Subject: Robot vacuum and mop with an emptying dock

Hello,

We sell floor-care appliances in North America. Our customers have pets, mixed floors and little time. We want a robot that vacuums and mops, with a dock that charges it and takes its dirt. Plan for 60,000 sets a year.

The robot must pass under furniture with 100 mm of clearance and fit a 360 mm circle, bristles aside. It should weigh no more than 3.2 kg dry. It must find its way in the dark, stay off stairs, notice a light touch on furniture, clean along skirting boards and cross 12 mm door sills. We need 7,000 Pa of suction, 300 ml of water on board, and two hours of cleaning at everyday suction, enough for 150 m² on one charge. Hair must be easy to remove, and the part that wipes the floor must be washable.

The dock stands against a wall, often in a kitchen among steel appliances, and should look at home there. Closed, it may be 350 mm wide, 330 mm high and 200 mm deep. Nothing may lie on the floor in front of it, because people trip. It should store at least 4.5 litres of dirt, which the owner throws away without raising dust. It runs on 110 V and up to 1,200 W from a two-pin household outlet. The set must pass UL 1017.

Our aim is a factory cost of US$150 for robot and dock together.

The manufacturer is a general appliance maker. It has presswork, moulding, machining, coating and assembly under one roof, and regular suppliers of castings, extrusions, rubber, textiles, springs, glass, electronics, motors and packaging.

Please send us a design with your reasons, and tell us frankly where it falls short.

Regards,
Product Manager, Floor Care

# The design

**What 150 m² and a 12 mm sill ask for**

Half of the driving will go on turns and overlap. With a 150 mm cleaning lane, 150 m² in two hours then needs 150 / (0.5 × 7,200 × 0.15) = 0.28 m/s. I aim for 0.3 m/s.

The sill sets the torque. At the mass limit, with water, the robot weighs about 35 N, and roughly 15.5 N rests on each drive wheel. A 65 mm tyre meets a 12 mm edge 25 mm ahead of its axle, so the climb takes 15.5 × 0.025 = 0.39 N m per wheel. It also takes grip of 25/20.5 = 1.2. A 45 mm tyre would need 1.9, so the large tyre stays, with two staggered rows of tread blocks to bite the edge. It is moulded in soft TPU of 70 Shore A.

**A round body with the wheels on its centre line**

A D-shaped body reaches corners better, but at this width its front corners would sweep a circle of about 450 mm. A round body turns within its own outline. It is 317.5 mm across, and one side brush reaches about 40 mm beyond the rim.

For navigation in the dark I choose a lidar over a camera that needs room light. Its turret lifts the height from 73.5 to 88.9 mm, which the furniture limit allows. A camera with line lasers in the nose looks for low obstacles.

The battery and caster lie ahead of the axle, with the main board over the battery. One drawer astern holds both dust and water, and the fan sits beside it. The 40 mm roller lies 19 mm behind the axle, between the wheels.

**Drive wheels**

The cost aim decides here: brushed motors and moulded spur gears instead of bought brushless gear units. A 5,300 rpm motor needs about 58:1. Two equal stages would put a 92-tooth wheel on a 12-tooth pinion, 64 mm across at module 0.7, as large as the tyre. Three stages of 42, 48 and 50 teeth give 58.3:1, 91 rpm and 0.31 m/s.

The motor's 5 mN m becomes 0.23 N m at 80% efficiency, or 7 N at each tyre. The sill's 0.39 N m is left to the short-term peak of 0.7 N m. That peak puts 0.7/0.0175 = 40 N on the last teeth, about 41 MPa in nylon, so the motor current is limited. Nylon gears run against acetal ones.

The tyre's load overhangs the inner bronze bush, which carries about 26 N, or 0.65 MPa on its 5 × 8 mm bore. Each gear case of glass-filled nylon is also the swinging arm. It drops its wheel 25 mm through 24 degrees, and a switch reports the drop.

**Roller, hair and air**

The roller needs speed more than torque. An 11,000 rpm motor through 9.3:1 gives about 1,180 rpm and 0.06 N m. Its first gear is the same moulding as in the wheels, so one tool serves three places. The roller frame floats on the floor, and a rubber boot joins it to the bin. The guard unclips without tools, and the roller lifts out for cutting hair away.

The blower is bought as a unit with its driver, rated at 8,000 Pa. At 25,000 rpm its 46 mm impeller couldn't exceed about 4,300 Pa (1.2 × 60²), so it runs at 45,000 rpm, where the limit is about 14,000 Pa (1.2 × 108²). Air goes through boot, bin, pleated filter and blower to the side grille.

**Feeling the room**

The half-ring bumper slides back 4 mm on a tongue and rocks, so a glancing hit trips only that side's switch. It is PC-ABS, because it takes the knocks. Its lower edge rises to 22 mm at the nose to clear sills. Six cliff sensors look down ahead of and behind the wheels and at the nose.

**Water and tail weight**

A small pump feeds eight holes over a microfibre cloth, which peels off hook tape for washing. The mop plate floats on two springs. A full tank pulls the tail down, so two skids stand 2.2 mm above the floor, 150 mm behind the axle, and limit the tilt to under 1 degree when the mop is off.

**A dock with nothing in front**

Emptying through the robot's underside would need a floor tray, which the brief rules out. The dock therefore sucks from a port in the bin's rear wall. Its soft seal and two contact leaves push back with about 2.4 N, or 0.04 N m at each wheel. Shorted motors only slow a creep, so it has to be tested that friction in motors and gears holds the robot. If it doesn't, the wheels need a small holding current.

A bag beats a loose bin, because the dirt leaves inside it and raises less dust. An open port would let some out as the bag is lifted, so a rubber flap inside falls shut when the air stops. The bag lies above the turbine and electronics. A blocked port can draw 20 kPa, about 0.9 kN on the lid, so chamber and lid are ribbed. The duct is a straight channel with a clear elbow that unscrews for rodding.

For the look, a 0.5 mm stainless strip wraps the chamber. That costs less than a steel housing. Whether it looks at home is yours to judge on a sample. A two-pin outlet has no earth, so the steel lies outside closed plastic walls, and only 20 V reaches the contacts.

The hinge shelves stand against the wall and keep the open lid off it. Opened to 100 degrees, the lid would reach 33 mm behind its pins and need 207 mm of depth. Short of upright, it would fall shut. It therefore stops at 93 degrees, where it leans back by itself and reaches 18 mm, and the shelves reach 21.5 mm. They leave 27 mm behind the base, but a cord at the rear would need about 45 mm to bend. The cord therefore leaves on the left, above the exhaust filter, through a strain relief bushing.

**Materials and processes at 60,000 a year**

This volume pays for moulds. Plain ABS serves most covers, and flame-retardant ABS surrounds cells, boards and mains. Moulded walls are mostly 1.6 to 2.5 mm, with 0.5 to 1 degree of draft. Most seals are die-cut foam, the wheel shafts cold-headed steel, the robot's contacts drawn brass and the dock's leaves phosphor bronze. Motors, blower, turbine, lidar, battery, pump and sensors are bought.

**Leads, assembly and service**

Plugs sit round the main board's edge. Leads to the top shell have loops, so they plug in with the shell held 100 mm up, and four of them cross the bin in a covered way.

The wheel and brush modules are built first and lowered into the chassis, followed by blower, duct, board and battery. The bin slides in, the shell closes and is screwed from below, and bumper, roller, side brush and mop follow. The battery comes out from below behind four screws.

**Check against the brief**

- Furniture height: met, 88.9 mm of 100 mm.
- 360 mm circle: met, 324 mm over the mop cloth.
- Robot mass: met by the mass budget, 2.8 kg of 3.2 kg, with mop.
- Dock size: met when closed, 328 mm wide over the cord's bushing, 297 mm high and 196 mm deep over contacts and hinges, of 350, 330 and 200 mm. The loose cord isn't counted: its bend needs about 45 mm beside the base, so a niche must be at least 361 mm wide. Please tell me whether your 350 mm must include it.
- Standing against a wall: met. The hinge shelves touch it, the open lid stays clear of it, and the cord leaves at the side.
- Clear floor in front of the dock: met. There is no tray, and the contacts reach furthest, 14 mm ahead of the base and off the floor.
- Water: met. You ask for 300 ml, and the tank holds about 350 ml, of which some 40 ml lies below the outlet.
- Dirt: the volume is met. The 6-litre bag has room to open to about 5.4 litres, against 4.5. Throwing it away without dust is to be tested, since hair may hold the port's flap open.
- Mains: met. A 1,200 W turbine would leave nothing for the 20 V supply, which can add 30 W. The turbine is therefore ordered to draw at most 1,150 W, tolerance included, which leaves 50 W for the supply and its losses.
- Washable cloth: met, it peels off its hook tape.
- Hair: the roller comes out without tools, but how easily hair cuts away is to be tested.
- Suction: to be tested. The rated 8,000 Pa are 57% of the impeller's limit of 14,000 Pa at 45,000 rpm, and the supplier's curve must prove them.
- Two hours: to be tested. The 50 Wh pack allows 25 W on average. What roller, wheels and electronics leave of that for the blower has to be worked out. At the blower's full 45 W it lasts about an hour at best.
- 150 m²: to be tested. It hangs on those two hours and on half the path being useful.
- Sills: missed on narrow ones, and to be tested on wide ones. Torque suffices, but grip of 1.2 is much to ask on a smooth edge, even of a soft tread. The brush guard and the mop's ramp hang lower than 12 mm, and may catch on a narrow sill once the wheels have passed it. The bin leaves the mop no room to rise clear. It has to be worked out how guard and ramp can slope enough to carry the body over while the wheels drop on their arms.
- Dark navigation, stairs, light touch and skirting: to be tested.
- UL 1017: to be tested.
- Factory cost: not costed. A priced parts list must be held against the US$150. Brushed motors, the shared gear, tapping screws in moulded bosses and the thin steel wrap serve it.

Two further weak spots stay open. With a full tank, only the mop's springs keep the caster down, and by a small margin. Backing over a stair edge, the robot could then fall before a cliff sensor sees it. The controller must therefore let it back only over floor that it has already crossed nose first. That fails if the robot loses its place, so more weight ahead of the axle or a cliff sensor in the tail has to be worked out before release. The 0.74 A charger needs nearly five hours for a full charge. Is that soon enough for you?

The new slopes of guard and ramp aren't in the model that follows, and must be made before release.

design.py (build123d, millimetres) builds the pieces and their assembly, and ends with product, the parts list, where each made piece names the folder of its shop programs. Its other words: bodies: what moves as one, the first standing still; joins: how the copies of a body hold; joints: a tree, each at 0 in the pose drawn; after: joints that move first; loose: taken away before the rest moves; lifted: off the floor for this move; stops: copies that meet at the end of a range; couples: gears, screws, belts and cables; followers: pushed along until they touch; springs: their two ends; cables: drawn only; order: each copy with the way it comes from, and how far; show: about six seconds of the product at work; comes_out: pulls right out; bends: pressed aside as the other moves; limbs: a latch, tab or flap that bends as part of its piece; yearly: how many are made in a year; spec: the ratings, loads, sizes and flows of such a product; turn: leaves its place by turning; drives: what moves each axis; tools: tool points with their payload. Part 1 of 5:

FILE: design.py
"""Lidar robot vacuum and mop with its emptying dock. x right, y ahead, z up; origin on the floor under the robot's centre."""

from functools import cache
from math import acos, atan2, cos, degrees, dist, pi, radians, sin, sqrt, tan

from build123d import *


# ---- Mouldings and fastenings
WALL, THIN = 2, 1.6
DRAFT, DEEP_DRAFT = 1, 0.6
PLAY = 0.3  # between mouldings that pass each other
PRESS, BUSH_PRESS, LIGHT_PRESS = 0.06, 0.04, 0.02  # interference on the diameter, less in filled nylon; a knurl or a shoulder at each end keeps the part
GLUE = 0.1  # play of a glued seat
BOSS_D, PILOT_D, CLEAR_D = 6.4, 2.3, 3.2  # for ST2.9 tapping screws
SMALL_BOSS_D, SMALL_PILOT_D, SMALL_CLEAR_D = 5, 1.75, 2.4  # for ST2.2
SCREW_L, SMALL_SCREW_L = 9.5, 6.5
SHUT_OFF = 3  # the lean of faces at which steel shuts on steel
GATE_DIMPLE = 0.3
CLIP_W, CLIP_T, CLIP_BARB, CLIP_GAP, CLIP_PLAY = 4, 1.2, 0.5, 0.1, 0.2  # moulded snap hooks; their room beside and above what they hold

# ---- Skin
BODY_R, HEIGHT = 158.75, 88.9
SKIRT_R, FRONT_R, HULL_R = 158, 147.5, 150
SKIRT_Z, BELLY, FLOOR_TOP, BAND_Z, DECK_Z, DECK_TOP, PLATE_TOP = 10, 12, 15, 62, 66.5, 68.5, 71
NOTCH, NOTCH_ANGLE = (147.2, -9.5), -24  # where the plate steps in for the bumper
BIN_ANGLE = -39  # the seam between skirt and bin
CREASE_X, CREASE_R, SCOOP_W, SCOOP_DEPTH = 110, 346, 18, 1.2  # outside two creases the plate is scooped
GRILLES, GRILLE_Z0, GRILLE_Z1 = [(-8, -21.5), (-23.2, -37)], 22, 55
SLOT_W, SLOT_PITCH = 2.2, 6.5  # the slots lie at 45 degrees
TURRET, TURRET_R, RING_R, CAP_R = (0, 45), 35.6, 38.5, 34.6
SLOT_Z0, SLOT_Z1, GUARD_TOP, TURRET_POSTS, TURRET_POST_R = 76.5, 83, 87, (-30, 90, 210), 32.6
PANEL, PANEL_L, PANEL_W, PANEL_SPLIT, KEY_PITCH, LAMP_PITCH = (69.5, 45), 55.5, 25, 70.8, 18, 9.7
KEY_X, LAMP_X, SPINE_X, KEY_BOARD_TOP, KEY_SWITCH_H, KEY_GAP, KEY_ARM_T = 76, 64.7, 90, 61, 5, 0.4, 1.2
BUMPER_END, BUMPER_TOP, BUMPER_WALL, BUMPER_TRAVEL, STRIP_Z, STRIP_T, RUB_H = -2, 73.5, 2.5, 4, 9.8, 2, 8.2
RISE_Y, RISE_ANGLE = 32, 5.5  # ahead of here the bumper's lower edge rises, to 22 at the nose
WINDOW_X, WINDOW_Z0, WINDOW_Z1 = 72, 40, 57
CONTACT_ANGLES, CONTACT_Z, CONTACT_L, CONTACT_H, CONTACT_PROUD, CONTACT_ROUND = (-74.5, -105.5), 64.9, 28, 3.8, 2.6, 1.5
CONTACT_T, CONTACT_SEAT, CONTACT_EAR, CONTACT_RIM, CONTACT_BEND = 0.4, 156, 2.5, 0.9, 0.6  # its flange lies behind the band
SIDE_BRUSH, SIDE_BRUSH_R, SIDE_BRUSH_ARMS = (103, 84), 66, (90, 210, 330)
CLOTH_R, CLOTH_X, CLOTH_T, MOP_FRONT, MOP_NOTCH = 162, 138, 4, -60, (52, -138)

# ---- Inside of the body
POSTS_RIGHT, POST_TOP = [(138.5, -5), (123, -83), (72, 106)], 54
PLATE_PEG, PEG_FLOAT = (0, -100), 1  # the turret's collar centres the top plate, and this peg clocks it in a slot
CHIN, CHIN_R, CHIN_ANGLE = (0, -60), 192, 28  # the nose's underside is a cone, which rides up sills of 15
GUIDES, GUIDE_D, GUIDE_FLOAT, GUIDE_SLIDE, BUMPER_ROCK = [(142, 9), (-142, 9)], 7, 2.5, 5, 0.95  # each flank floats so far sideways and astern
TONGUE_W, TONGUE_Y, TONGUE_Z, TONGUE_T = 12, 144, 25, 2.4  # the bumper slides and rocks on this tongue
BUMPER_SPRING_X, BUMPER_SPRING_Y0, BUMPER_SPRING_Y1, BUMPER_SPRING_Z, SMALL_SPRING_D = 50, 121, 143, 25.5, 6
BUMPER_SWITCH, BUMPER_SWITCH_Z, FINGER_X, FINGER_Y = (64.5, 120), 20, 70, 128.3
CLIFFS_RIGHT = [(31.5, 136.4, -13, 21), (137.8, 33, 90, 15), (139.5, -29, 90, 15)]  # x, y, turn and height: nose, and outboard ahead of and behind the tyre
CLIFF_L, CLIFF_W, CLIFF_H = 14, 7, 9
CASTER, CASTER_TRAIL, CASTER_D, CASTER_W, FORK_R, FORK_TOP, CASTER_ROOF, CASTER_BOSS_TOP = (0, 115), 5, 18, 14, 17, 23, 27, 36
FORK_Z, SKID_Z = 12.5, 3
BATTERY_Y, BATTERY_L, BATTERY_W, BATTERY_H, BATTERY_Z, BAY_ROOF = 70, 135, 38, 20.5, 14.5, 35.6
BATTERY_CONTACTS, CONNECTOR_SEAT, FLOOR_RIB_TOP, HEAD_SEAT = (45, 63.5), BAY_ROOF + 0.6, 26, BELLY + 1
MAIN_SWITCH, MAIN_SWITCH_Z, ROCKER_SWING = (23, 27), 17.5, 20  # a rocker switch for a 13 x 19.2 opening
RECEIVER_R, RECEIVER_ANGLES = 152.6, (-83, -97)
LOOP_X, LOOP_Y, LOOP_Z, LOOP_PITCH = 55, (-12, -24), 54, 2  # the slack of the five rear leads lies in layers over the brush housing
LEAD_WAY, LEAD_WAY_Z, LEAD_COVER_T = [(9.4, -52), (9.4, -116), (35, -140)], 62.9, 0.5  # a covered way under the deck takes four leads over the bin
BATTERY_EARS, EAR_TOP = [(x, BATTERY_Y + y) for x in (36, -36) for y in (25.5, -25.5)], 17
BOARD_Y, BOARD_L, BOARD_W, BOARD_Z, BOARD_T = 91, 132, 66, 42, 1.6
BOARD_SCREWS = [(50, 76), (-50, 76), (46, 112), (-46, 112)]
SOCKETS = {"right wheel": (61, 94), "left wheel": (-61, 94), "side brush": (61, 109), "speaker": (-61, 78), "pump": (-61, 68),
           "camera": (-6, 119), "keys": (11.5, 119), "wall sensor": (28, 119),  # these stand upright, and the next lie at the edges
           "main brush": (-26, 58), "lidar": (-12, 58), "rear": (2, 58), "fan": (16, 58), "charge": (31, 58), "battery": (45, 58), "right front": (42, 124), "left front": (-42, 124)}
KEY_BOARD_SCREWS = [(PANEL[0], PANEL[1] + side * 33.5) for side in (1, -1)]
LIDAR_EAR, LIDAR_EAR_TOP, LIDAR_MOTOR, BELT_Z, HEAD_PULLEY_D, MOTOR_PULLEY_D = 28, 58, (-47, 0), 62.5, 54, 8
CAMERA_Y, CAMERA_EAR_X, SENSOR_TOP = 135, 34, 54
WALL_SENSOR, WALL_AIM, WALL_EAR = (55.5, 130), 45, 7  # it looks half right, through the end of the front window
SIDE_MOTOR_SCREWS, SIDE_ARM_R, TUFT_ROOT = [(86, 76), (86, 92)], 20, 10.5  # the hard arms stay inside the pressed bumper
SPEAKER, SPEAKER_D, SPEAKER_H = (-97, 83), 23, 6
PUMP, PUMP_D, PUMP_CUP, PUMP_SCREW, DRIP = (-133, -48.5), 17, 10, (-118.5, -47), (-130, -73)
FAN, FAN_D, FAN_SEAT, DUCT_Z0, DUCT_Z1, DUCT_MOUTH = (90, -74), 56, 25, 47.5, 59.5, -105
DUCT_SCREWS, FOAM_T, FOAM_GAP = [(65.5, -52.5), (114, -97)], 3, 2.1
MOP_HOOKS, MOP_HOOK_W = [(118, -65, 1), (-118, -65, -1), (70, -96, 1), (-118, -93, -1)], 6  # x, y and the side to which the barb points
MOP_TOP, MOP_UP, MOP_DOWN, MOP_SPRING_D, MOP_SPRING_TOP = 6.2, 1.8, 1.5, 7.4, 24  # the mop floats so far
TRUNK_Y, BRANCH_PITCH, BRANCH_REACHES, CHANNEL_DEPTH = -84, 6, (62, 31, 15.5), 1.2

# ---- Bin with its 350 ml tank; only its rear face shows
BIN_LEFT, BIN_RIGHT, BIN_FRONT, BIN_SHOULDER, BIN_DIVIDER = -112, 58, -56, -107, -15
BIN_Z, BIN_TOP, BIN_WALL, BIN_RAIL, BULKHEAD_Y = 10, 59.9, 1.8, 57.7, -54.3
TOWER_X, TOWER_Y, PORT_X, PORT_TOP, LATCH_FLOOR, LATCH_Z, LATCH_TRAVEL = 15, -141, 13, 37, 39, 44.5, 2.5
FINGER_W, LATCH_LIP, HOOK_PLAY, WELD_RIDGE, SILL_Z, TAIL_X, TAIL_Z = 20, 3, 0.1, 0.3, 6, 21, 2.2
BIN_STOP_X, BIN_STOP_Z, OUTLET_GAP, OUTLET_SEAL_T = -108, 38, 2.5, 4  # the latch holds the bin between a stop on the left and the outlet's foam on the right
LAND_R, LAND_Y, LAND_BORDER = 82.5, -49.8, 6.6  # the face for the inlet boot is curved about the brush frame's pivot
FILTER, FILTER_L, FILTER_W, FILTER_H, SHELF_Z = (20.5, -99), 56, 66, 9, 45.5
FRAME_POSTS = [(FILTER[0] + i * FILTER_L / 2, FILTER[1] + k * 22) for i in (1, -1) for k in (1, -1)] + [(70, -122)]
SEAL_SEAT, SEAL_W, SEAL_T = 1.75, 2.4, 3  # foam round the dust lid and the filter frame, squeezed by about 30%
FILLER, FILLER_D, VALVE_X, VALVE_Z, BIN_MAGNET = (-65, -100), 16, -30, 17.5, (20, -68)
PLUG_TAB, DISH_REACH, DISH_D, FRAME_FIN = 26, 30, 24, (58, -124)
BIN_HINGE, BIN_KNUCKLE_D, BIN_KNUCKLE_W, BIN_LUG_W, BIN_PIN_D, BIN_PULL = (-53.7, 59.7), 4, 8, 3.4, 1.5, 125  # the dust lid swings about this y and z
CATCH_ANGLE, CATCH_BAY, CATCH_W, CATCH_BARB, CATCH_Z0, CATCH_Z1, CATCH_SWING = -81.5, 31, 8, 1, 42.5, 49, 8  # its catch clicks into a window beside the latch
INLET_FLAP_T, INLET_FLAP_LAP, INLET_FLAP_SWING, INLET_FLAP_PEGS = 0.8, 1.4, 50, [(x, -62.7) for x in (-4, 19, 42)]

# ---- Main brush
ROLLER_Y, ROLLER_Z, ROLLER_D, ROLLER_L, CORE_D, STUB, STUB_L, CHEVRON = -19, 20, 40, 150, 20, 6.5, 5.5, 2.5
CORE_BORE, CORE_DRAFT, STUD_D, STUD_PITCH = 13.6, 0.55, 2, 14  # barbed studs lock vanes and bristles through the core's wall
PRONG_W, PRONG_T, PRONG_GAP, PRONG_BARB, PRONG_RELIEF = 0.8, 0.4, 0.9, 0.35, 1.5  # the bristle strip's studs are split into two prongs
ARCH_R, HOUSING_Z, HOUSING_X0, HOUSING_X1 = 21.5, 6, -75.5, 90
FRAME_PIVOT_Y, FRAME_ARM_X, TRUNNION_D, FRAME_UP, FRAME_DOWN, BRUSH_BAY_Y0, BRUSH_BAY_Y1 = 26, 50, 4, 3.8, 2.5, -49.5, 11.5
SPOUT_X0, SPOUT_X1, SPOUT_TOP, SPOUT_END, BOOT_WALL, BOOT_LIP, BOOT_NECK, BOOT_PRESS = -12, 50, 40, -46.5, 1.2, 6.7, -51, 1.4
GUARD_SNAPS, SNAP_W, CASE_EAR = (-60, 68), 8, 26
BRUSH_MOTOR, BRUSH_MOTOR_HOLES, BRUSH_SHAFT_D = (-26.5, 27.5), 16, 2.3  # RS-385; the gear case has the roller's axis as origin, X astern, Y up and Z outward
IDLER_TEETH, BRUSH_GEAR_TEETH, BRUSH_LID_SCREWS = 36, 32, [(13, 10), (-16, 6), (-8.5, 40)]

# ---- Drive wheels. The arm's pieces have the axle as origin, X ahead, Y up and Z outward
TRACK, TYRE_D, TYRE_W, RIM_D, TREADS = 210, 65, 18, 54, 20
AXLE_Z = TYRE_D / 2
ARM_X = TRACK / 2 + TYRE_W / 2 + 1  # the gear case's inner face
HUB_Z, HUB_SEAT_END = -TYRE_W - 1, -10
CASE_H, ARM_DROP = 12, 24  # 24 degrees let the wheel down by 25 mm
PINION_TEETH, SHIFT = 12, 0.35
WHEEL_STAGES = [(0.5, 42), (0.6, 48), (0.7, 50)]  # module and wheel teeth: 58.3 to 1
ARM_MOTOR, ARM_PIVOT, ARM_HOOK = (48, 6.5), (58, -12.5), (59, 29.5)
ARM_SCREWS = [(-21.5, 0), (31, 15.5), (32, -16.5)]
GEAR_Z0, GEAR_Z1, GEAR_PIN_D, GEAR_PIN_Z, GEAR_PIN_L = 2.8, 11.4, 2, 1, 12
PIVOT_D, PIVOT_L, LUG_W, LUG_T = 4, 60, 6, 3.5
SHAFT_STEPS = [(8, 1.2), (6, 11.4), (5, 9.1), (4.5, 7.1), (4, 2.9)]  # diameter and length: head, hub seat, journal, gear seat, journal
WHEEL_MOTOR_D, WHEEL_MOTOR_L, WHEEL_MOTOR_HOLES, MOTOR_SHAFT_D, MOTOR_SHAFT_TIP = 24.4, 30.8, 17, 2, 7.3  # RS-370
WELL_X0, WELL_X1, WELL_Y0, WELL_Y1 = 92.5, 132.5, -37, 66
WING_X, WING_Y, WELL_ROOF, HUMP_TOP = 73, 25, 54.8, 68
WELL_SCREWS, WELL_DOWELS = [(112, -39.5), (120, 68.5), (70.5, 42)], [(101, -39.5), (82, 22.5)]
WHEEL_SPRING_X, WHEEL_SPRING_D, SPRING_POST_Y, HOOK_D = 123.2, 7, -28, 3
DOWEL_FLOAT = 0.4  # the second dowel stands in a slot
DROP_SWITCH, MOTOR_LEAD, LEAD_SLOT = (111.4, 34.4), (42, 45), (17.5, 8)  # the slot passes a 7-way PH plug
SWITCH_L, SWITCH_W, SWITCH_H, SWITCH_HOLES = 12.8, 6.5, 5.8, 6.5  # subminiature lever switch
LEVER_PIVOT, LEVER_TIP, LEVER_SWING = (-5.4, 3.8), (6.9, 5.9), 11

# ---- Dock; its pieces have the floor under its centre as origin
DOCK_Y, DOCK_W, DOCK_D, DOCK_R, DOCK_WALL = 470, 316, 156, 40, 2.5
DOCK_FOOT, BASE_TOP, CHAMBER_Z, WRAP_TOP, CHAMBER_TOP, WRAP_T = 3, 118, 124, 279, 281, 0.5
LID_Z, LID_EDGE, LID_CROWN = 281.8, 288, [(0, 0), (11, 4.2), (24, 7.2), (37, 8.5)]  # inset and rise
TAB_L, TAB_H, TAB_T, TAB_TOP, TAB_PEGS = 116, 19, 2.5, 289, (-40, 40)
VENT_L, VENT_H, VENT_COLUMNS, VENT_ROWS, VENT_PITCH, VENT_Z = 19, 3, (-23, 0, 23), 8, 5.3, 16.5
DOCK_POSTS, DOCK_FEET = [(x, y) for x in (132, -132) for y in (54, -54)], [(x, y) for x in (112, -112) for y in (58, -58)]
HINGE_X, HINGE_Y, HINGE_Z, HINGE_W, KNUCKLE_W, LID_SWING = 75, 82.5, 285.5, 30, 16, 93
GUSSETS, GUSSET_H, HINGE_TAIL, HINGE_SHELF, HINGE_LIFT = (-11.5, 0, 11.5), 18, 7.5, 21.5, 0.4  # the shelves keep the open lid off the wall; the lid can rise so far on its pins, and so lies flat on its seal
CHAMBER_WALL, RIB_PITCH, RIB_H, BAG_Y, BAG_TOP = 3.4, 25, 12, 66, 285  # walls and ribs bear the 20 kPa of a blocked port
TURBINE, TURBINE_D, TURBINE_Z, TURBINE_TOP, THICK_FOAM_T = (62.5, 8), 110, 10, 120.5, 5
PAD_W, PAD_L, PAD_T, EXHAUST_H = 3 * RIB_PITCH - 1, 88, 4, 54  # motor filter and exhaust filters
RISER_X, RISER_Y0, RISER_Y1, RISER_TOP, BAG_PORT_Z, BAG_PORT_D, NOZZLE_Y, PORT_SEAL_T = 17, -70, -38, 222, 240, 26, -82.4, 7.5
HOLDER_POST, BAG_SWITCH_Z, BAG_SWITCH_TILT, BAG_SWITCH_TURN = (24.5, -58), 205, 5, 10  # the switch leans toward the collar, which presses its lever nearly home
DOCK_CONTACT_X, DOCK_CONTACT_W, DOCK_CONTACT_T = 43, 8, 0.5  # the docked robot bends each leaf by 2, with about 0.7 N
DOCK_CONTACT_Z, DOCK_CONTACT_Y, DOCK_CONTACT_LEG, DOCK_CONTACT_NOSE = 25, -62, -70, -91.6
BEACON_X, BEACON_Z = 27, (BAND_Z + DECK_Z) / 2  # the beacons shine level with the robot's receivers
CORD_Y, CORD_Z, CORD_D, CORD_HOLE, CORD_DROP = -23, 74, 9, 16, -200  # for an SJT cord of 2 x 14 AWG, which leaves on the left above the exhaust filter
SUPPLY, SUPPLY_HOLES, DOCK_BOARD, DOCK_BOARD_L, DOCK_BOARD_W, DOCK_BOSS_TOP = (-78, 38), 78, (-80, -28), 88, 56, 14
DOCK_SOCKETS = {"cord": (38, 5), "turbine": (38, -9), "supply in": (15, 4.5), "supply out": (-17, 21.5), "contacts": (-29, -22), "beacons": (-16, -22), "bag": (-13, 14)}
DOCK_GAP = 4.9  # from the nozzle to the docked robot
DOCKED = DOCK_Y + NOZZLE_Y - DOCK_GAP - SKIRT_R  # how far ahead the robot's centre stands when it has backed in


# ---- Sketches and features that the pieces share
ASTERN = Plane.XZ  # sketches in x and z; its offsets run astern


def polar(r, angle, about=(0, 0)):
    return about[0] + r * cos(radians(angle)), about[1] + r * sin(radians(angle))


def bearing_to(a, b):
    return degrees(atan2(b[1] - a[1], b[0] - a[0]))


def both(*points):
    """The points and their mirror images on the left."""
    return [(side * p[0], *p[1:]) for p in points for side in (1, -1)]


def apex(a, from_a, b, from_b):
    """The point at these distances from a and b, on the right of the line from a to b."""
    span = dist(a, b)
    return polar(from_a, bearing_to(a, b) - degrees(acos((from_a**2 + span**2 - from_b**2) / (2 * from_a * span))), a)


def lean(height, draft=DRAFT):
    return height * tan(radians(draft))


def discs(d, *centres):
    with BuildSketch() as s:
        with Locations(*(centres or [(0, 0)])):
            Circle(d / 2)
    return s.sketch


def rect(x0, x1, y0, y1, r=0):
    with BuildSketch() as s:
        with Locations(((x0 + x1) / 2, (y0 + y1) / 2)):
            RectangleRounded(abs(x1 - x0), abs(y1 - y0), r) if r else Rectangle(abs(x1 - x0), abs(y1 - y0))
    return s.sketch


def tiles(w, h, *places, r=0):
    """Rectangles centred on the places (x, y) or (x, y, angle)."""
    with BuildSketch() as s:
        with Locations(*(Location(p[:2], p[2] if len(p) > 2 else 0) for p in places or [(0, 0)])):
            RectangleRounded(w, h, r) if r else Rectangle(w, h)
    return s.sketch


def poly(*corners):
    clockwise = sum((b[0] - a[0]) * (b[1] + a[1]) for a, b in zip(corners, corners[1:] + corners[:1])) > 0
    with BuildSketch() as s:
        Polygon(*(corners[::-1] if clockwise else corners), align=None)
    return s.sketch


def link(a, b, d):
    """A slot of width d between two centres."""
    with BuildSketch() as s:
        with Locations(((a[0] + b[0]) / 2, (a[1] + b[1]) / 2)):
            SlotCenterToCenter(dist(a, b), d, rotation=bearing_to(a, b))
    return s.sketch


def ring(r0, r1, centre=(0, 0)):
    return discs(2 * r1, centre) - discs(2 * r0, centre)


def wedge(a0, a1, about=(0, 0)):
    """All that lies between two bearings."""
    return poly(about, *(polar(400, a0 + (a1 - a0) * k / 4, about) for k in range(5)))


def union(sketches):
    first, *rest = sketches
    return first + rest if rest else first


def drafted(sketch, z0, z1, draft=DRAFT, on=Plane.XY):
    """Solids that have the sketch's outline at z0 and narrow by the draft toward z1."""
    solids, way = [], 1 if z1 > z0 else -1
    for face in sketch.faces():
        solid = Solid.extrude(face.moved(Pos(0, 0, z0)), (0, 0, z1 - z0))
        if draft:
            sides = [f for f in solid.faces() if abs(f.normal_at().Z) < 0.5]
            solid = solid.draft(sides, Plane((0, 0, z0), z_dir=(0, 0, way)), draft)
        solids.append(solid.moved(on.location))
    return solids


def pad(sketch, z0, z1, draft=DRAFT, on=Plane.XY):
    add(drafted(sketch, z0, z1, draft, on))


def pocket(sketch, z0, z1, draft=DRAFT, on=Plane.XY):
    add(drafted(sketch, z0, z1, draft, on), mode=Mode.SUBTRACT)


def holes(d, centres, z0, z1, on=Plane.XY):
    pocket(discs(d, *centres), z0, z1, 0, on)


def pilots(d, centres, z0, z1, draft=0, on=Plane.XY):
    """Cored holes for tapping screws, which enter at z0."""
    pocket(discs(d + lean(abs(z1 - z0), draft) / 2, *centres), z0, z1, draft, on)


def lead_ins(d, centres, z, way, on=Plane.XY):
    """Chamfers at the mouths of bores, which run up (1) or down (-1) from z."""
    pocket(discs(d + 0.6, *centres), z, z + 0.3 * way, 45, on)


def along_x(sketch, x0, x1):
    """A solid from a sketch in y and z."""
    return drafted(sketch, x0, x1, 0, Plane.YZ)[0]


def cored_posts(centres, floor, top, d=8, pilot=PILOT_D, wall=FLOOR_TOP - BELLY):
    """Tall screw bosses, hollow from below."""
    pad(discs(d, *centres), floor, top, DEEP_DRAFT)
    pocket(discs(d - 2 * THIN, *centres), floor - wall, top - SCREW_L, DEEP_DRAFT)
    pilots(pilot, centres, top, top - SCREW_L, DEEP_DRAFT)


def clip_flanks(height, floor, width):
    """What lies between a hook's two flanks: it has this width at its barb, and widens toward its root."""
    return drafted(tiles(12, width + 2 * lean(height + floor, SHUT_OFF)), -floor, height + 4, SHUT_OFF)[0]


def clip(height, width=CLIP_W, barb=CLIP_BARB):
    """A snap hook. It rises from z = 0 beside a part that lies at x < 0, and its barb catches at that height; the lead-in is 30 degrees."""
    land, root = height + 0.4, CLIP_GAP + lean(height, DEEP_DRAFT)
    top = land + (barb + 0.2) / tan(radians(30))
    side = poly((0, 0), (root + CLIP_T + 0.1, 0), (CLIP_GAP + CLIP_T - 0.2, top), (0.2, top), (-barb, land), (-barb, height), (0, height))
    return drafted(side, -width, width, 0, ASTERN)[0] & clip_flanks(height, 0, width)


def clip_room(height, floor, width=CLIP_W, barb=CLIP_BARB):
    """The room under that barb, which runs out as a window through a floor of that thickness."""
    depth, reach = height + floor, barb + 0.3
    side = poly((CLIP_GAP + lean(depth, DEEP_DRAFT), -floor), (CLIP_GAP, height), (-reach, height), (-reach - lean(depth, SHUT_OFF), -floor))
    return drafted(side, -width, width, 0, ASTERN)[0] & clip_flanks(height, floor, width)


def clips(seats, hooks=True):
    """A pair of hooks, or their rooms, for each seat: (place, the part's length, the height of its top, the floor's thickness)."""
    return [place * Rot(0, 0, turn) * Pos(length / 2, 0) * (clip(top + CLIP_PLAY) if hooks else clip_room(top + CLIP_PLAY, floor))
            for place, length, top, floor in seats for turn in (0, 180)]


def add_clips(seats):
    add(clips(seats))
    add(clips(seats, False), mode=Mode.SUBTRACT)


def turned(*profile, at=(0, 0), mode=Mode.ADD):
    """Revolves the corners (r, z) about an upright axis."""
    revolve(Pos(*at) * (Plane.XZ * poly(*profile)), Axis((*at, 0), (0, 0, 1)), mode=mode)


def strip(path, t, r):
    """The section of a bent strip from the corners of its middle line; r is the inside radius, and all bends are square."""
    ways = [(Vector(*b) - Vector(*a)).normalized() for a, b in zip(path, path[1:])]
    normals = [Vector(-w.Y, w.X) for w in ways]
    shifts = [normals[0], *(a + b for a, b in zip(normals, normals[1:])), normals[-1]]
    sides = [[Vector(*p) + shift * (side * t / 2) for p, shift in zip(path, shifts)] for side in (1, -1)]
    face = poly(*(tuple(p)[:2] for p in sides[0] + sides[1][::-1])).face()
    for k, (a, b) in enumerate(zip(ways, ways[1:]), 1):
        for corners, radius in zip(sides, (r, r + t) if a.cross(b).Z > 0 else (r + t, r)):
            face = face.fillet_2d(radius, [face.vertices().sort_by_distance(corners[k])[0]])
    return face


def mirrored(right, about):
    with BuildPart() as left:
        add(right)
        mirror(about=about, mode=Mode.REPLACE)
    return left.part


def teeth(module, count, shift):
    """Involute spur teeth of 20 degrees with backlash, one tooth on +X."""
    pitch, alpha = module * count / 2, radians(20)
    base, tip, root = pitch * cos(alpha), pitch + module * (1 + shift), pitch - module * (1.25 - shift)
    start = max(base, root)

    def half(r):
        press = acos(min(base / r, 1))
        return degrees((pi / 2 + 2 * shift * tan(alpha) - 0.1) / count + tan(alpha) - alpha - tan(press) + press)

    edges = []
    for k in range(count):
        mid, step = 360 * k / count, 360 / count
        for side in (-1, 1):
            edges.append(Edge.make_three_point_arc(*(polar(r, mid + side * half(r)) for r in (start, (start + tip) / 2, tip))))
            if root < start:
                edges.append(Edge.make_line(*(polar(r, mid + side * half(start)) for r in (root, start))))
        edges.append(Edge.make_line(polar(tip, mid - half(tip)), polar(tip, mid + half(tip))))
        edges.append(Edge.make_line(polar(root, mid + half(start)), polar(root, mid + step - half(start))))
    face = Face(Wire(edges))
    return face if face.normal_at().Z > 0 else -face


def gear_wheel(module, count, z0, z1, hub_d, shift=-SHIFT):
    """A toothed rim on a central web."""
    extrude(Pos(0, 0, z0) * teeth(module, count, shift), z1 - z0)
    recess, depth = discs(module * (count - 3.2) - 2 * THIN) - discs(hub_d), (z1 - z0 - THIN) / 2
    pocket(recess, z0, z0 + depth, 5)
    pocket(recess, z1, z1 - depth, 5)


def gear_pinion(module, count, z0, z1):
    extrude(Pos(0, 0, z0) * teeth(module, count, SHIFT), z1 - z0)


def meshed(a, turn_a, teeth_a, b, teeth_b):
    """The angle at which the gear at b takes the teeth of the one at a."""
    line = bearing_to(a, b)
    return line + 180 + 180 / teeth_b - (turn_a - line) * teeth_a / teeth_b


# ---- Body
POSTS = both(*POSTS_RIGHT)
CLIFFS = [(side * x, y, side * turn, z) for side in (1, -1) for x, y, turn, z in CLIFFS_RIGHT]
MOP_POSTS = both(POSTS_RIGHT[1])
LIDAR_SCREWS = [(TURRET[0] + x, TURRET[1] + y) for x, y in both((LIDAR_EAR, LIDAR_EAR), (LIDAR_EAR, -LIDAR_EAR))]
SENSOR_SCREWS = [*both((CAMERA_EAR_X, CAMERA_Y)), polar(-WALL_EAR, WALL_AIM, WALL_SENSOR)]
GUARD_POSTS = [polar(TURRET_POST_R, angle) for angle in TURRET_POSTS]
GUARD_SCREWS = [polar(TURRET_POST_R, angle, TURRET) for angle in TURRET_POSTS]
KEY_YS = [PANEL[1] + k * KEY_PITCH for k in (-1, 0, 1)]
LAMPS = [(LAMP_X, PANEL[1] + k * LAMP_PITCH) for k in range(-2, 3)]
SPINE_PEGS = [(SPINE_X, PANEL[1] + side * KEY_PITCH / 2) for side in (1, -1)]
FRAME_SCREWS = both((FRAME_ARM_X + 4, FRAME_PIVOT_Y + TRUNNION_D / 2 + BOSS_D / 2 + 0.1))
SADDLE_TOP = ROLLER_Z + TRUNNION_D / 2 + 0.15
STRIP_R, NOSE_Z = HULL_R + BUMPER_TRAVEL, STRIP_Z + lean(BODY_R - RISE_Y, RISE_ANGLE)
STRIP_END = BUMPER_END + lean(BUMPER_TOP - STRIP_Z, SHUT_OFF)
CONTACTS = [Plane((*polar(CONTACT_SEAT - CONTACT_T, a), CONTACT_Z), x_dir=(*polar(1, a + 90), 0), z_dir=(*polar(1, a), 0)).location for a in CONTACT_ANGLES]
CHASSIS_CLIPS = [*((Pos(x, y, z) * Rot(0, 0, turn), CLIFF_L, CLIFF_H, z - BELLY) for x, y, turn, z in CLIFFS),
                 *((Pos(*at, FLOOR_TOP), SWITCH_L, BUMPER_SWITCH_Z + SWITCH_H - FLOOR_TOP, FLOOR_TOP - BELLY) for at in both(BUMPER_SWITCH)),
                 (Pos(*SPEAKER, FLOOR_TOP), SPEAKER_D, SPEAKER_H, FLOOR_TOP - BELLY)]


def rear_outline(inset):
    """The rear of the disc, up to the notches in which the bumper ends."""
    near, far = polar(-10, NOTCH_ANGLE, NOTCH), polar(30, NOTCH_ANGLE, NOTCH)
    return discs(2 * (SKIRT_R - inset)) & Pos(0, -inset) * poly(near, far, (far[0], -170), (-far[0], -170), (-far[0], far[1]), (-near[0], near[1]))


def pair(sketch):
    """A sketch on the right, and its mirror image."""
    return sketch + Sketch([-face.mirror(Plane.YZ) if face.mirror(Plane.YZ).normal_at().Z < 0 else face.mirror(Plane.YZ) for face in sketch.faces()])


def battery_outline(grow):
    return tiles(BATTERY_L + 2.4 + 2 * grow, BATTERY_W + 1.4 + 2 * grow, (0, BATTERY_Y), r=1.5 + grow)


def battery_ears(grow):
    return union([link(ear, (ear[0], (ear[1] + BATTERY_Y) / 2), 10.2 + 2 * grow) for ear in BATTERY_EARS])


def under_chin(lift):
    """All that lies under the nose's cone, raised by so much."""
    corners = (CHIN_R - 10, BELLY + lift - lean(10, CHIN_ANGLE)), (CHIN_R + 50, BELLY + lift + lean(50, CHIN_ANGLE)), (CHIN_R + 50, 0), (CHIN_R - 10, 0)
    return Solid.revolve((Pos(*CHIN) * Rot(0, 0, 20) * (Plane.XZ * poly(*corners))).face(), 140, Axis((*CHIN, 0), (0, 0, 1)))


def tongue_window():
    return drafted(rect(-TONGUE_W / 2 - PLAY, TONGUE_W / 2 + PLAY, TONGUE_Z - 0.05, TONGUE_Z + TONGUE_T + PLAY), -HULL_R - 30, -HULL_R + 3.2, 0, ASTERN)[0]


def make_chassis():
    mouth = poly((BIN_LEFT, -96), (BIN_LEFT - 1.2, -104), (-130, -104), (-130, -170), (BIN_RIGHT + 1, -170), (BIN_RIGHT + 1, DUCT_MOUTH + 0.5), (BIN_RIGHT, -96))  # leads the bin in
    bay = rect(BIN_LEFT, BIN_RIGHT, BULKHEAD_Y, -170) + rect(0, 170, DUCT_MOUTH + 0.5, -170) + mouth
    spring_x0, spring_x1 = BUMPER_SPRING_X - 5, BUMPER_SPRING_X + 5
    with BuildPart() as chassis:
        pad(discs(2 * HULL_R) + rear_outline(3) - bay, FLOOR_TOP, BELLY, 0)
        add(drafted(discs(2 * HULL_R - 0.6), FLOOR_TOP, FLOOR_RIB_TOP, DEEP_DRAFT)[0] & under_chin(3.2))

        # Front wall, open where the bumper's springs and fingers pass and the sensors look out
        hull = ring(HULL_R - 2.6, HULL_R) & rect(-170, 170, -12, 170)
        pad(hull - tiles(2 * WINDOW_X + 3, 400), FLOOR_TOP, DECK_Z, DEEP_DRAFT)
        pad(hull & tiles(2 * spring_x0 - 3, 400), FLOOR_TOP, WINDOW_Z0 - 1, DEEP_DRAFT)
        add(tongue_window(), mode=Mode.SUBTRACT)

        # Bin bay: two rails, the bulkhead and the shoulder behind the fan
        pad(rect(BIN_LEFT - 2.4, BIN_LEFT, BULKHEAD_Y + 2.4, -104) + rect(BIN_RIGHT, BIN_RIGHT + 2.4, BULKHEAD_Y + 2.4, DUCT_MOUTH + 0.5) - mouth, FLOOR_TOP, BIN_RAIL, DEEP_DRAFT)
        pad(rect(BIN_LEFT - 1, BIN_RIGHT + 1, BULKHEAD_Y, BULKHEAD_Y + 2.2) + rect(BIN_RIGHT + 1, 111, DUCT_MOUTH + 0.6, DUCT_MOUTH + 2.6), FLOOR_TOP, 44.5, DEEP_DRAFT)
        pocket(rect(SPOUT_X0 - LAND_BORDER - 1.2, BIN_RIGHT - 0.1, -60, -50), 45, FLOOR_TOP, DEEP_DRAFT)
        add(along_x(poly((BOOT_NECK, FLOOR_TOP), (BULKHEAD_Y, FLOOR_TOP), (BULKHEAD_Y, BELLY + 0.8)), SPOUT_X0 - LAND_BORDER - 0.8, BIN_RIGHT - 0.5), mode=Mode.SUBTRACT)  # room for the boot
        pocket(tiles(5.6, 8, (VALVE_X, BULKHEAD_Y)), 45, VALVE_Z - 2.5, DEEP_DRAFT)

        # Ribs tie the brush bay's edge, the battery bay and the front together
        edge = BRUSH_BAY_Y1 + 2.5
        ribs = tiles(2 * FRAME_ARM_X - 6, 1.8, (0, edge)) + tiles(33, 1.8, *both((FRAME_ARM_X + 21, edge))) + tiles(50, 1.8, (119, -46))
        pad(ribs + tiles(1.8, 35.5, *both((14, edge + 17.75), (38, edge + 17.75))) + tiles(1.8, 38, *both((26, 109.5))), FLOOR_TOP, FLOOR_RIB_TOP)

        # Battery bay, open from below
        pad(battery_outline(WALL), FLOOR_TOP, BAY_ROOF + WALL)
        pad(battery_ears(THIN), FLOOR_TOP, EAR_TOP + WALL)
        pad(discs(BOSS_D, *BATTERY_EARS), EAR_TOP + WALL, EAR_TOP + 10)
        pocket(battery_outline(0), BELLY, BAY_ROOF)
        pocket(battery_ears(0), BELLY, EAR_TOP)
        pilots(PILOT_D, BATTERY_EARS, EAR_TOP, EAR_TOP + 8.6)
        pocket(tiles(14, 6, BATTERY_CONTACTS, r=1), BAY_ROOF + WALL, BAY_ROOF, 0)  # the connector snaps in from below
        pocket(tiles(17.4, 9.4, BATTERY_CONTACTS, r=1.2), BAY_ROOF, CONNECTOR_SEAT, 0)

        # Main board's supports
        pad(discs(SMALL_BOSS_D, *BOARD_SCREWS[:2]), BAY_ROOF + WALL, BOARD_Z)
        pad(tiles(1.4, 8, *both((22, 72), (62, 84))), BAY_ROOF + WALL, BOARD_Z)
        pilots(SMALL_PILOT_D, BOARD_SCREWS[:2], BOARD_Z, BOARD_Z - 5.8)
        cored_posts(BOARD_SCREWS[2:], FLOOR_TOP, BOARD_Z, 6.4, SMALL_PILOT_D)

        # Caster well
        pad(discs(2 * FORK_R + 8, CASTER), FLOOR_TOP, CASTER_ROOF + WALL)
        pad(discs(8.4, CASTER), CASTER_ROOF + WALL, CASTER_BOSS_TOP)
        pocket(discs(2 * FORK_R + 4, CASTER), BELLY, CASTER_ROOF)
        pocket(discs(4.4, CASTER), CASTER_BOSS_TOP, CASTER_ROOF, DEEP_DRAFT)

        # Posts that the top shell is screwed to from below
        pad(discs(11, *POSTS), FLOOR_TOP, POST_TOP, DEEP_DRAFT)
        pocket(discs(8, *(at for at in POSTS if at not in MOP_POSTS)), BELLY, POST_TOP - WALL, DEEP_DRAFT)
        pocket(discs(8, *MOP_POSTS), BELLY, MOP_SPRING_TOP, DEEP_DRAFT)  # the mop's springs bear on a step in the rear two
        pocket(discs(6.6, *MOP_POSTS), MOP_SPRING_TOP, POST_TOP - WALL, DEEP_DRAFT)
        holes(CLEAR_D, POSTS, POST_TOP - WALL, POST_TOP)

        # Bumper's guides, spring channels and switch pegs
        pad(discs(SMALL_BOSS_D, *GUIDES), FLOOR_TOP, FLOOR_TOP + 5.5)
        pilots(SMALL_PILOT_D, GUIDES, BELLY, BELLY + 6.2)
        pad(pair(rect(spring_x0, spring_x1, BUMPER_SPRING_Y0 - WALL, 137) - rect(spring_x0 + THIN, spring_x1 - THIN, BUMPER_SPRING_Y0, 140)), FLOOR_TOP, BUMPER_SPRING_Z + 4.5, DEEP_DRAFT)
        pad(pair(rect(BUMPER_SPRING_X - 0.8, BUMPER_SPRING_X + 0.8, BUMPER_SPRING_Y0 - 1, 137)), FLOOR_TOP, BUMPER_SPRING_Z - SMALL_SPRING_D / 2 - 0.1)
        pad(switch_pegs(*both(BUMPER_SWITCH), d=3.2), FLOOR_TOP, BUMPER_SWITCH_Z)
        pad(switch_pegs(*both(BUMPER_SWITCH)), BUMPER_SWITCH_Z, BUMPER_SWITCH_Z + SWITCH_H - 0.5, 0)

        # The main switch is sunk in the underside; dowels place the wheel covers
        pad(tiles(21, 27, MAIN_SWITCH, r=2), FLOOR_TOP, MAIN_SWITCH_Z + WALL)
        pocket(tiles(17, 23, MAIN_SWITCH, r=1), BELLY, MAIN_SWITCH_Z)
        pocket(tiles(13, 19.2, MAIN_SWITCH), MAIN_SWITCH_Z + WALL, MAIN_SWITCH_Z, 0)
        pad(discs(3, *both(*WELL_DOWELS)), FLOOR_TOP, FLOOR_TOP + 4, 3)

        # Saddles of the brush frame
        pad(pair(rect(FRAME_ARM_X + THIN, FRAME_ARM_X + 4.2, FRAME_PIVOT_Y - 5, FRAME_PIVOT_Y + 4)) + discs(BOSS_D, *FRAME_SCREWS), FLOOR_TOP, SADDLE_TOP)
        pocket(tiles(10, TRUNNION_D + 0.4, *both((FRAME_ARM_X + 3, FRAME_PIVOT_Y))), SADDLE_TOP, ROLLER_Z - TRUNNION_D / 2 - 0.1)
        pilots(PILOT_D, FRAME_SCREWS, SADDLE_TOP, BELLY)

        # Seats of fan, duct, pump, speaker and cliff sensors, and the drip nozzle
        pad(ring(16.2, 18.6, FAN), FLOOR_TOP, FAN_SEAT)
        pad(rect(BIN_RIGHT + 1, DUCT_SCREWS[0][0] - 1.5, BULKHEAD_Y - 1.2, BULKHEAD_Y + 2), FLOOR_TOP, 44, DEEP_DRAFT)  # ties a post to the rail
        cored_posts(DUCT_SCREWS, FLOOR_TOP, DUCT_Z0)
        pad(discs(PUMP_D + 2 * THIN, PUMP) + link(PUMP, PUMP_SCREW, THIN) + discs(SMALL_BOSS_D + 0.2, PUMP_SCREW), FLOOR_TOP, FLOOR_TOP + PUMP_CUP)
        pocket(discs(PUMP_D + 0.2, PUMP), FLOOR_TOP, FLOOR_TOP + PUMP_CUP, -DEEP_DRAFT)
        pilots(SMALL_PILOT_D, [PUMP_SCREW], FLOOR_TOP + PUMP_CUP, FLOOR_TOP + 1, DEEP_DRAFT)
        pad(ring(SPEAKER_D / 2 + 0.1, SPEAKER_D / 2 + THIN, SPEAKER) - tiles(40, CLIP_W + 4, SPEAKER), FLOOR_TOP, FLOOR_TOP + SPEAKER_H - 1)
        for *place, z in CLIFFS:
            if z > FLOOR_TOP:
                pad(tiles(CLIFF_L + 4, CLIFF_W + 3.4, place), FLOOR_TOP, z)
            pad(tiles(CLIFF_L - 2, CLIFF_W + 3, place) - tiles(CLIFF_L, CLIFF_W + 0.2, place), z, z + 3)
            pocket(tiles(CLIFF_L - 1, CLIFF_W - 2.4, place), z, BELLY, -DRAFT)
        add_clips(CHASSIS_CLIPS)
        pad(discs(3.2, DRIP), FLOOR_TOP, FLOOR_TOP + 6)
        pocket(ring(1.5, 3.5, DRIP), BELLY, BELLY + 1.4, 15)  # the drops can't creep across this groove
        pocket(discs(1.4, DRIP), BELLY, FLOOR_TOP + 6)

        # Chin, and openings in the floor
        add(under_chin(0), mode=Mode.SUBTRACT)
        wheel = rect(WELL_X0 + 1.8, WELL_X1 - 1.8, WELL_Y0 + 1.8, 60, 3)
        seat = rect(spring_x0 + 0.6, spring_x1 - 0.6, BUMPER_SPRING_Y1 - GUIDE_SLIDE, 160)
        finger = rect(FINGER_X - 2.2, FINGER_X + 2.2, FINGER_Y - GUIDE_SLIDE, 160)
        hooks = union([rect(x + side * 0.1, x - side * 2.7, y - MOP_HOOK_W / 2 - PLAY, y + MOP_HOOK_W / 2 + PLAY) for x, y, side in MOP_HOOKS])
        pocket(pair(wheel) + hooks + rect(-91.5, 91.5, BRUSH_BAY_Y0, BRUSH_BAY_Y1, 2), FLOOR_TOP, BELLY, 0)
        pocket(pair(seat + finger), FLOOR_RIB_TOP, BELLY, DEEP_DRAFT)
        holes(CLEAR_D, both(*WELL_SCREWS) + SIDE_MOTOR_SCREWS, BELLY, FLOOR_TOP)
        holes(6.2, both(*WELL_SCREWS) + SIDE_MOTOR_SCREWS, BELLY, HEAD_SEAT)
        holes(11, [SIDE_BRUSH], BELLY, FLOOR_TOP)
        holes(3.5, [SPEAKER, *(polar(6, a, SPEAKER) for a in range(0, 360, 60))], BELLY, FLOOR_TOP)
    return chassis.part


def panel_outline(inset):
    reach = (PANEL_L - PANEL_W) / 2
    return link((PANEL[0], PANEL[1] - reach), (PANEL[0], PANEL[1] + reach), PANEL_W - 2 * inset)


def lens_outline(inset):
    return panel_outline(1.4 + inset) & rect(0, PANEL_SPLIT - 1.4 - inset, 0, 100)


def grille_field(a0, a1, inset):
    """A field of the grille, seen along x."""
    return rect(polar(SKIRT_R, a0)[1] - inset, polar(SKIRT_R, a1)[1] + inset, GRILLE_Z0 + inset, GRILLE_Z1 - inset, 1)


def grille_slots():
    slots = tiles(120, SLOT_W, *[(-SLOT_PITCH * k, (GRILLE_Z0 + GRILLE_Z1) / 2, -45) for k in range(1, 18)])
    return Sketch([f for field in GRILLES for f in (slots & grille_field(*field, 1.2)).faces() if f.area > 12])


def skirt_cone(inset):
    """All that lies this far inside the skirt's face."""
    return drafted(discs(2 * (SKIRT_R - inset)), DECK_Z, SKIRT_Z - 1, -DEEP_DRAFT)[0]

def make_top_shell():
    stop_z = ROLLER_Z + ARCH_R + WALL + (FRAME_PIVOT_Y - ROLLER_Y) * sin(radians(FRAME_UP))
    half, face = CONTACT_L / 2, CONTACT_SEAT + CONTACT_BEND + 0.1
    with BuildPart() as shell:
        # Skirt, with the bin's opening under a narrow band
        pad(rear_outline(0), DECK_Z, SKIRT_Z, -DEEP_DRAFT)
        pocket(rear_outline(WALL), DECK_Z, SKIRT_Z, -DEEP_DRAFT)
        pocket(discs(2 * HULL_R + 1), SKIRT_Z, DECK_Z, DEEP_DRAFT)
        pocket(wedge(-180 - BIN_ANGLE, BIN_ANGLE, (0, 0.5)), SKIRT_Z, BAND_Z, DEEP_DRAFT)

        # Grilles, each two sunk fields of slanted slots
        fields = union([grille_field(*field, 0) for field in GRILLES])
        for side in (1, -1):
            add([field - skirt_cone(0.4) for field in drafted(fields, side * 165, side * 115, 0, Plane.YZ)], mode=Mode.SUBTRACT)
            pocket(grille_slots(), side * 165, side * 115, 0, Plane.YZ)

        # Deck
        pad(rear_outline(0) + discs(2 * HULL_R - 1), DECK_Z, DECK_TOP, 0)
        pocket(pair(rect(WELL_X0 + 0.4, ARM_X + 2.2, -28.4, 28.4, 2)), DECK_TOP, DECK_Z, 0)
        pocket(tiles(3.1, 3.1 + 2 * PEG_FLOAT, PLATE_PEG, r=1.5), DECK_Z, DECK_TOP, 0)

        # Turret's collar
        pad(discs(2 * TURRET_R + 0.8, TURRET), DECK_TOP, SLOT_Z0, 2)
        pocket(discs(2 * TURRET_R - 2 * WALL, TURRET) - discs(5.8, *GUARD_SCREWS), DECK_Z, SLOT_Z0)
        pocket(discs(SMALL_CLEAR_D + 0.2, *GUARD_SCREWS), SLOT_Z0, DECK_Z, DEEP_DRAFT)

        # Panel: the lens's frame, and the opening for the keys
        pad(panel_outline(0) & rect(0, PANEL_SPLIT, 0, 100), DECK_TOP, PLATE_TOP + 0.2)
        pocket(lens_outline(0), PLATE_TOP + 0.2, DECK_TOP + 0.7, 0)
        pocket(lens_outline(1), DECK_TOP + 0.7, DECK_Z, 0)
        pocket(panel_outline(-0.1) & rect(PANEL_SPLIT, 100, 0, 100), DECK_TOP, DECK_Z, 0)
        pad(discs(2, *SPINE_PEGS), DECK_Z, DECK_Z - 2, 0)

        # Under the deck: bosses, the brush frame's stop and two ribs that hold the bin down
        for centres, d, pilot, bottom in ((POSTS, BOSS_D, PILOT_D, POST_TOP), (LIDAR_SCREWS, SMALL_BOSS_D, SMALL_PILOT_D, LIDAR_EAR_TOP),
                                          (SENSOR_SCREWS, SMALL_BOSS_D, SMALL_PILOT_D, SENSOR_TOP), (KEY_BOARD_SCREWS, SMALL_BOSS_D, SMALL_PILOT_D, KEY_BOARD_TOP)):
            pad(discs(d + 0.2, *centres), DECK_Z, bottom)
            pilots(pilot, centres, bottom, DECK_Z + 0.4, DEEP_DRAFT)
        pad(tiles(1.5, 10, (-25, ROLLER_Y)) + tiles(10, 1.5, (-25, ROLLER_Y)), DECK_Z, stop_z, DEEP_DRAFT)
        pad(rect(-90.6, -89.4, BIN_FRONT - 2, -120) + rect(44.4, 45.6, BIN_FRONT - 2, -140), DECK_Z, BAND_Z)
        pad(pair(union([link(a, b, 1.4) for a, b in zip(LEAD_WAY, LEAD_WAY[1:])])), DECK_Z, LEAD_WAY_Z)  # the walls of the leads' way

        # Each charging contact is pushed up into a notch of the band: its ears bear on the band's back, and its rim on a rib
        for angle in CONTACT_ANGLES:
            turn, seat = Rot(0, 0, angle), CONTACT_SEAT - PRESS / 2
            pocket(turn * rect(CONTACT_SEAT - 1, SKIRT_R + 1, -half, half), CONTACT_Z + CONTACT_H / 2, BAND_Z - 0.1, -DEEP_DRAFT)
            ear, back = half + CONTACT_EAR + PLAY, CONTACT_SEAT - 1.5
            slot = poly((back, -ear), (seat, -ear), (seat, -half - 0.7), (face, 0.1 - half), (face, half - 0.1), (seat, half + 0.7), (seat, ear), (back, ear))
            pocket(turn * slot, CONTACT_Z + CONTACT_H / 2 + CONTACT_RIM, BAND_Z - 0.1, -DEEP_DRAFT)
            pad(turn * rect(back - 0.4, CONTACT_SEAT - CONTACT_T + PRESS / 2, 3 - half, half - 3), DECK_TOP - 0.5, BAND_Z + 0.2, DEEP_DRAFT)
        pocket(tiles(4, 6, *[(*polar(SKIRT_R - 1, a), a + 90) for a in RECEIVER_ANGLES]), BAND_Z, DECK_Z - 0.5)  # the dock receivers look out here
    return shell.part


def make_lead_cover():
    right = [(x + 1.5, y) for x, y in LEAD_WAY] + [(LEAD_WAY[-1][0] + 1.5, -170)]
    return foam(poly(*right, *((-x, y) for x, y in right[::-1])) & discs(2 * FRONT_R), LEAD_COVER_T)


def make_top_plate():
    centre, floor, r = CREASE_X - CREASE_R, PLATE_TOP - SCOOP_DEPTH, (SCOOP_W**2 + SCOOP_DEPTH**2) / (2 * SCOOP_DEPTH)
    level = CREASE_R + SCOOP_W
    scoop = (discs(2 * r, (level, floor + r)) & rect(CREASE_R - 5, level, 0, PLATE_TOP + 2)) + rect(level, CREASE_R + 60, floor, PLATE_TOP + 2)
    with BuildPart() as plate:
        pad(rear_outline(0) + discs(2 * FRONT_R), DECK_TOP, PLATE_TOP, 0)
        fillet(plate.edges().group_by(Axis.Z)[-1].filter_by(GeomType.CIRCLE), 2)
        for side in (1, -1):
            revolve(Pos(side * centre, 0) * Rot(0, 0, 50 - side * 90) * (Plane.XZ * scoop), Axis((side * centre, 0, 0), (0, 0, 1)), 80, mode=Mode.SUBTRACT)
        pocket(discs(2 * TURRET_R + 1.2, TURRET) + panel_outline(-0.2), DECK_TOP, PLATE_TOP, -DRAFT)
        pocket(ring(RING_R - 0.4, RING_R + 0.4, TURRET), PLATE_TOP, PLATE_TOP - 0.5, 20)  # the seam round the turret
        pad(discs(3, PLATE_PEG), DECK_TOP, DECK_Z)
    return plate.part


def bumper_room(inset=BUMPER_WALL):
    return drafted(discs(2 * (BODY_R - 1.3 - inset)), PLATE_TOP + PLAY, BELLY - 0.2, -DEEP_DRAFT)[0]


def window_prism(inset):
    return drafted(rect(-WINDOW_X + inset, WINDOW_X - inset, WINDOW_Z0 + inset, WINDOW_Z1 - inset, 6 - inset), -165, -125, DRAFT, ASTERN)[0]


def behind_bumper():
    """All that lies astern of the bumper's two ends."""
    return drafted(rect(-200, 200, BUMPER_END, -170), BUMPER_TOP, 0, -SHUT_OFF)[0]


def under_edge(lift):
    """All that lies under the bumper's lowest face, raised by so much."""
    flank, nose = STRIP_Z + lift, NOSE_Z + lift
    return along_x(poly((-40, -20), (-40, flank), (RISE_Y, flank), (BODY_R, nose), (200, nose), (200, -20)), -200, 200)


def make_bumper():
    bottom, lip, face = STRIP_Z + STRIP_T, PLATE_TOP + PLAY, BODY_R - 1.3
    flare = lean(lip - bottom, DEEP_DRAFT)
    with BuildPart() as bumper:
        turned((face + flare, bottom), (face, lip), (face, BUMPER_TOP), (153.5, BUMPER_TOP), (153.3, BUMPER_TOP - 0.4), (FRONT_R + 0.2, lip + 1),
               (FRONT_R + 0.2, lip), (face - BUMPER_WALL, lip), (face - BUMPER_WALL + flare, bottom))
        fillet(bumper.edges().group_by(Axis.Z)[-1].sort_by(SortBy.RADIUS)[-1], 0.8)
        add(drafted(ring(face - 1, BODY_R) & wedge(1.5, 178.5), bottom, WINDOW_Z0, DEEP_DRAFT)[0] & under_edge(STRIP_T + RUB_H))  # rubbing band
        add(behind_bumper(), mode=Mode.SUBTRACT)
        add([under_edge(STRIP_T), window_prism(0)], mode=Mode.SUBTRACT)
    return bumper.part


def make_sensor_window():
    """It passes infrared, and lies flush in the bumper's nose."""
    with BuildPart() as window:
        add(window_prism(0.05))
        add(bumper_room(0), mode=Mode.INTERSECT)
        add(bumper_room(), mode=Mode.SUBTRACT)
    return window.part


def make_bumper_strip():
    """A hit ahead presses both switches. A hit on one side rocks the bumper on its tongue, and presses only that side's."""
    (x, y), half, inside = GUIDES[0], GUIDE_D / 2, discs(2 * STRIP_R + 2.6)
    window = rect(x - half - GUIDE_FLOAT, x + half + GUIDE_FLOAT, y - half, y + half + GUIDE_SLIDE, half - 0.1)
    ear = rect(x - half - GUIDE_FLOAT - 2.5, STRIP_R + 1.5, y - half - 2.5, y + half + GUIDE_SLIDE + 2.5, 1)
    seat = rect(BUMPER_SPRING_X - 3.7, BUMPER_SPRING_X + 3.7, BUMPER_SPRING_Y1, 160) & inside
    finger = rect(FINGER_X - 1.3, FINGER_X + 1.3, FINGER_Y, 160) & inside
    lip = (inside - discs(2 * STRIP_R)) & rect(-170, 170, STRIP_END + 1, 170)  # locates it in the bumper for welding
    with BuildPart() as bar:
        pad((ring(STRIP_R, BODY_R - 0.7) & rect(-170, 170, STRIP_END, 170)) + pair(ear + seat), STRIP_Z, TONGUE_Z, DEEP_DRAFT)
        add(under_edge(STRIP_T), mode=Mode.INTERSECT)
        add(drafted(lip, STRIP_Z, TONGUE_Z + 1, DEEP_DRAFT)[0] & under_edge(STRIP_T + 1.5))
        pad(pair((seat & tiles(400, 2 * BUMPER_SPRING_Y1 + 5.6)) + finger), BUMPER_SWITCH_Z - 2, BUMPER_SPRING_Z + 3.4, DEEP_DRAFT)
        pad(lip & tiles(2.5 * TONGUE_W, 400), TONGUE_Z - 2, TONGUE_Z + TONGUE_T, DEEP_DRAFT)
        pad(rect(-TONGUE_W / 2, TONGUE_W / 2, TONGUE_Y, STRIP_R + 1), TONGUE_Z, TONGUE_Z + TONGUE_T, 0)
        pad(discs(4, *both((BUMPER_SPRING_X, BUMPER_SPRING_Z))), -BUMPER_SPRING_Y1 - 0.5, -BUMPER_SPRING_Y1 + 8, 2, ASTERN)
        add(under_edge(0), mode=Mode.SUBTRACT)
        pocket(pair(window), STRIP_Z, BELLY, 0)
    return bar.part


def make_guide_bush():
    height = BELLY - STRIP_Z + 0.1
    with BuildPart() as bush:
        turned((SMALL_CLEAR_D / 2, 0), (GUIDE_D / 2 - 0.3, 0), (GUIDE_D / 2, -0.3), (GUIDE_D / 2, -height), (8, -height), (8, -height - 1),
               (2.3, -height - 1), (2.3, -1.2), (SMALL_CLEAR_D / 2, -1.2))
    return bush.part


def make_turret_guard():
    with BuildPart() as guard:
        pad(discs(2 * TURRET_R), SLOT_Z1, GUARD_TOP)
        pocket(discs(2 * TURRET_R - 2 * WALL), SLOT_Z1, GUARD_TOP - THIN)
        pad(discs(SMALL_BOSS_D + 0.2, *GUARD_POSTS), GUARD_TOP - THIN, SLOT_Z0)
        pilots(SMALL_PILOT_D, GUARD_POSTS, SLOT_Z0, GUARD_TOP - THIN, DEEP_DRAFT)
        holes(3.1, both((18, 0)), GUARD_TOP - THIN, GUARD_TOP)
    return guard.part


def make_turret_cap():
    with BuildPart() as cap:
        pad(discs(2 * CAP_R), GUARD_TOP, HEIGHT, 0)
        chamfer(cap.edges().group_by(Axis.Z)[-1], 1.1)
        pad(discs(3, *both((18, 0))), GUARD_TOP, GUARD_TOP - 1.4)
    return cap.part


def make_panel_lens():
    with BuildPart() as lens:
        pad(lens_outline(0.05), DECK_TOP + 0.7, PLATE_TOP + 0.1)
        pad(discs(2.6, *LAMPS), DECK_TOP + 0.7, KEY_BOARD_TOP + 1.5)  # light pipes
    return lens.part


def make_key_set():
    """Three keys on springy arms."""
    bottom = DECK_Z - 0.4 - KEY_ARM_T

    def keys(inset):
        gaps = tiles(40, 1 + 2 * inset, *[(KEY_X, y + KEY_PITCH / 2) for y in KEY_YS[:2]])
        return (panel_outline(0.25 + inset) & rect(PANEL_SPLIT + PLAY + inset, 100, 0, 100)) - gaps

    with BuildPart() as key_set:
        pad(keys(0), bottom, PLATE_TOP + 0.2)
        pad(union([rect(KEY_X + 2, SPINE_X, y - 1.5, y + 1.5) for y in KEY_YS]), bottom, bottom + KEY_ARM_T, 0)
        pad(rect(SPINE_X - 2.2, SPINE_X + 2.2, KEY_YS[0] - 1.5, KEY_YS[2] + 1.5), bottom, DECK_Z, 0)
        pocket(keys(1.3), bottom, PLATE_TOP - 1.2)
        pad(discs(2.2, *[(KEY_X, y) for y in KEY_YS]), PLATE_TOP - 1.2, KEY_BOARD_TOP + KEY_SWITCH_H + KEY_GAP)
        holes(2 + GLUE, SPINE_PEGS, bottom, DECK_Z)
    return key_set.part


def contact_form(inset, rim):
    """The outside of the contact, or with an inset its inside: a rounded bar on a block of that outline. The flange's back lies at z = 0."""
    face, top = CONTACT_T - inset, SKIRT_R + CONTACT_PROUD - CONTACT_SEAT + CONTACT_T - inset
    with BuildPart() as form:
        pad(rim, face, -3, 0)
        pad(link(*both(((CONTACT_L - CONTACT_H) / 2, 0)), CONTACT_H - 2 * inset), face, top, 0)
        fillet(form.edges().group_by(Axis.Z)[-1], CONTACT_ROUND - inset)
        fillet(form.faces().filter_by(Plane.XY).sort_by(Axis.Z)[1].inner_wires()[0].edges(), CONTACT_BEND + inset)
    return form.part


def make_charging_contact():
    """A drawn brass bar with round ends, which stands proud of the band."""
    with BuildPart() as contact:
        add(contact_form(0, tiles(CONTACT_L + 2 * CONTACT_EAR, CONTACT_H + 2 * CONTACT_RIM, r=1)))
        add(contact_form(CONTACT_T, tiles(2 * CONTACT_L, CONTACT_L)), mode=Mode.SUBTRACT)
    return contact.part


def make_battery_cover():
    with BuildPart() as cover:
        pad(battery_outline(-PLAY) + battery_ears(-PLAY), BELLY, BELLY + 1.8)
        pad(discs(9.4, *BATTERY_EARS), BELLY + 1.8, EAR_TOP)
        pad(tiles(1.2, BATTERY_W - 4, (0, BATTERY_Y), *both((25, BATTERY_Y), (55, BATTERY_Y))), BELLY + 1.8, BATTERY_Z)
        pocket(discs(6.2, *BATTERY_EARS), BELLY, EAR_TOP - 1.8)
        holes(CLEAR_D, BATTERY_EARS, BELLY, EAR_TOP)
    return cover.part
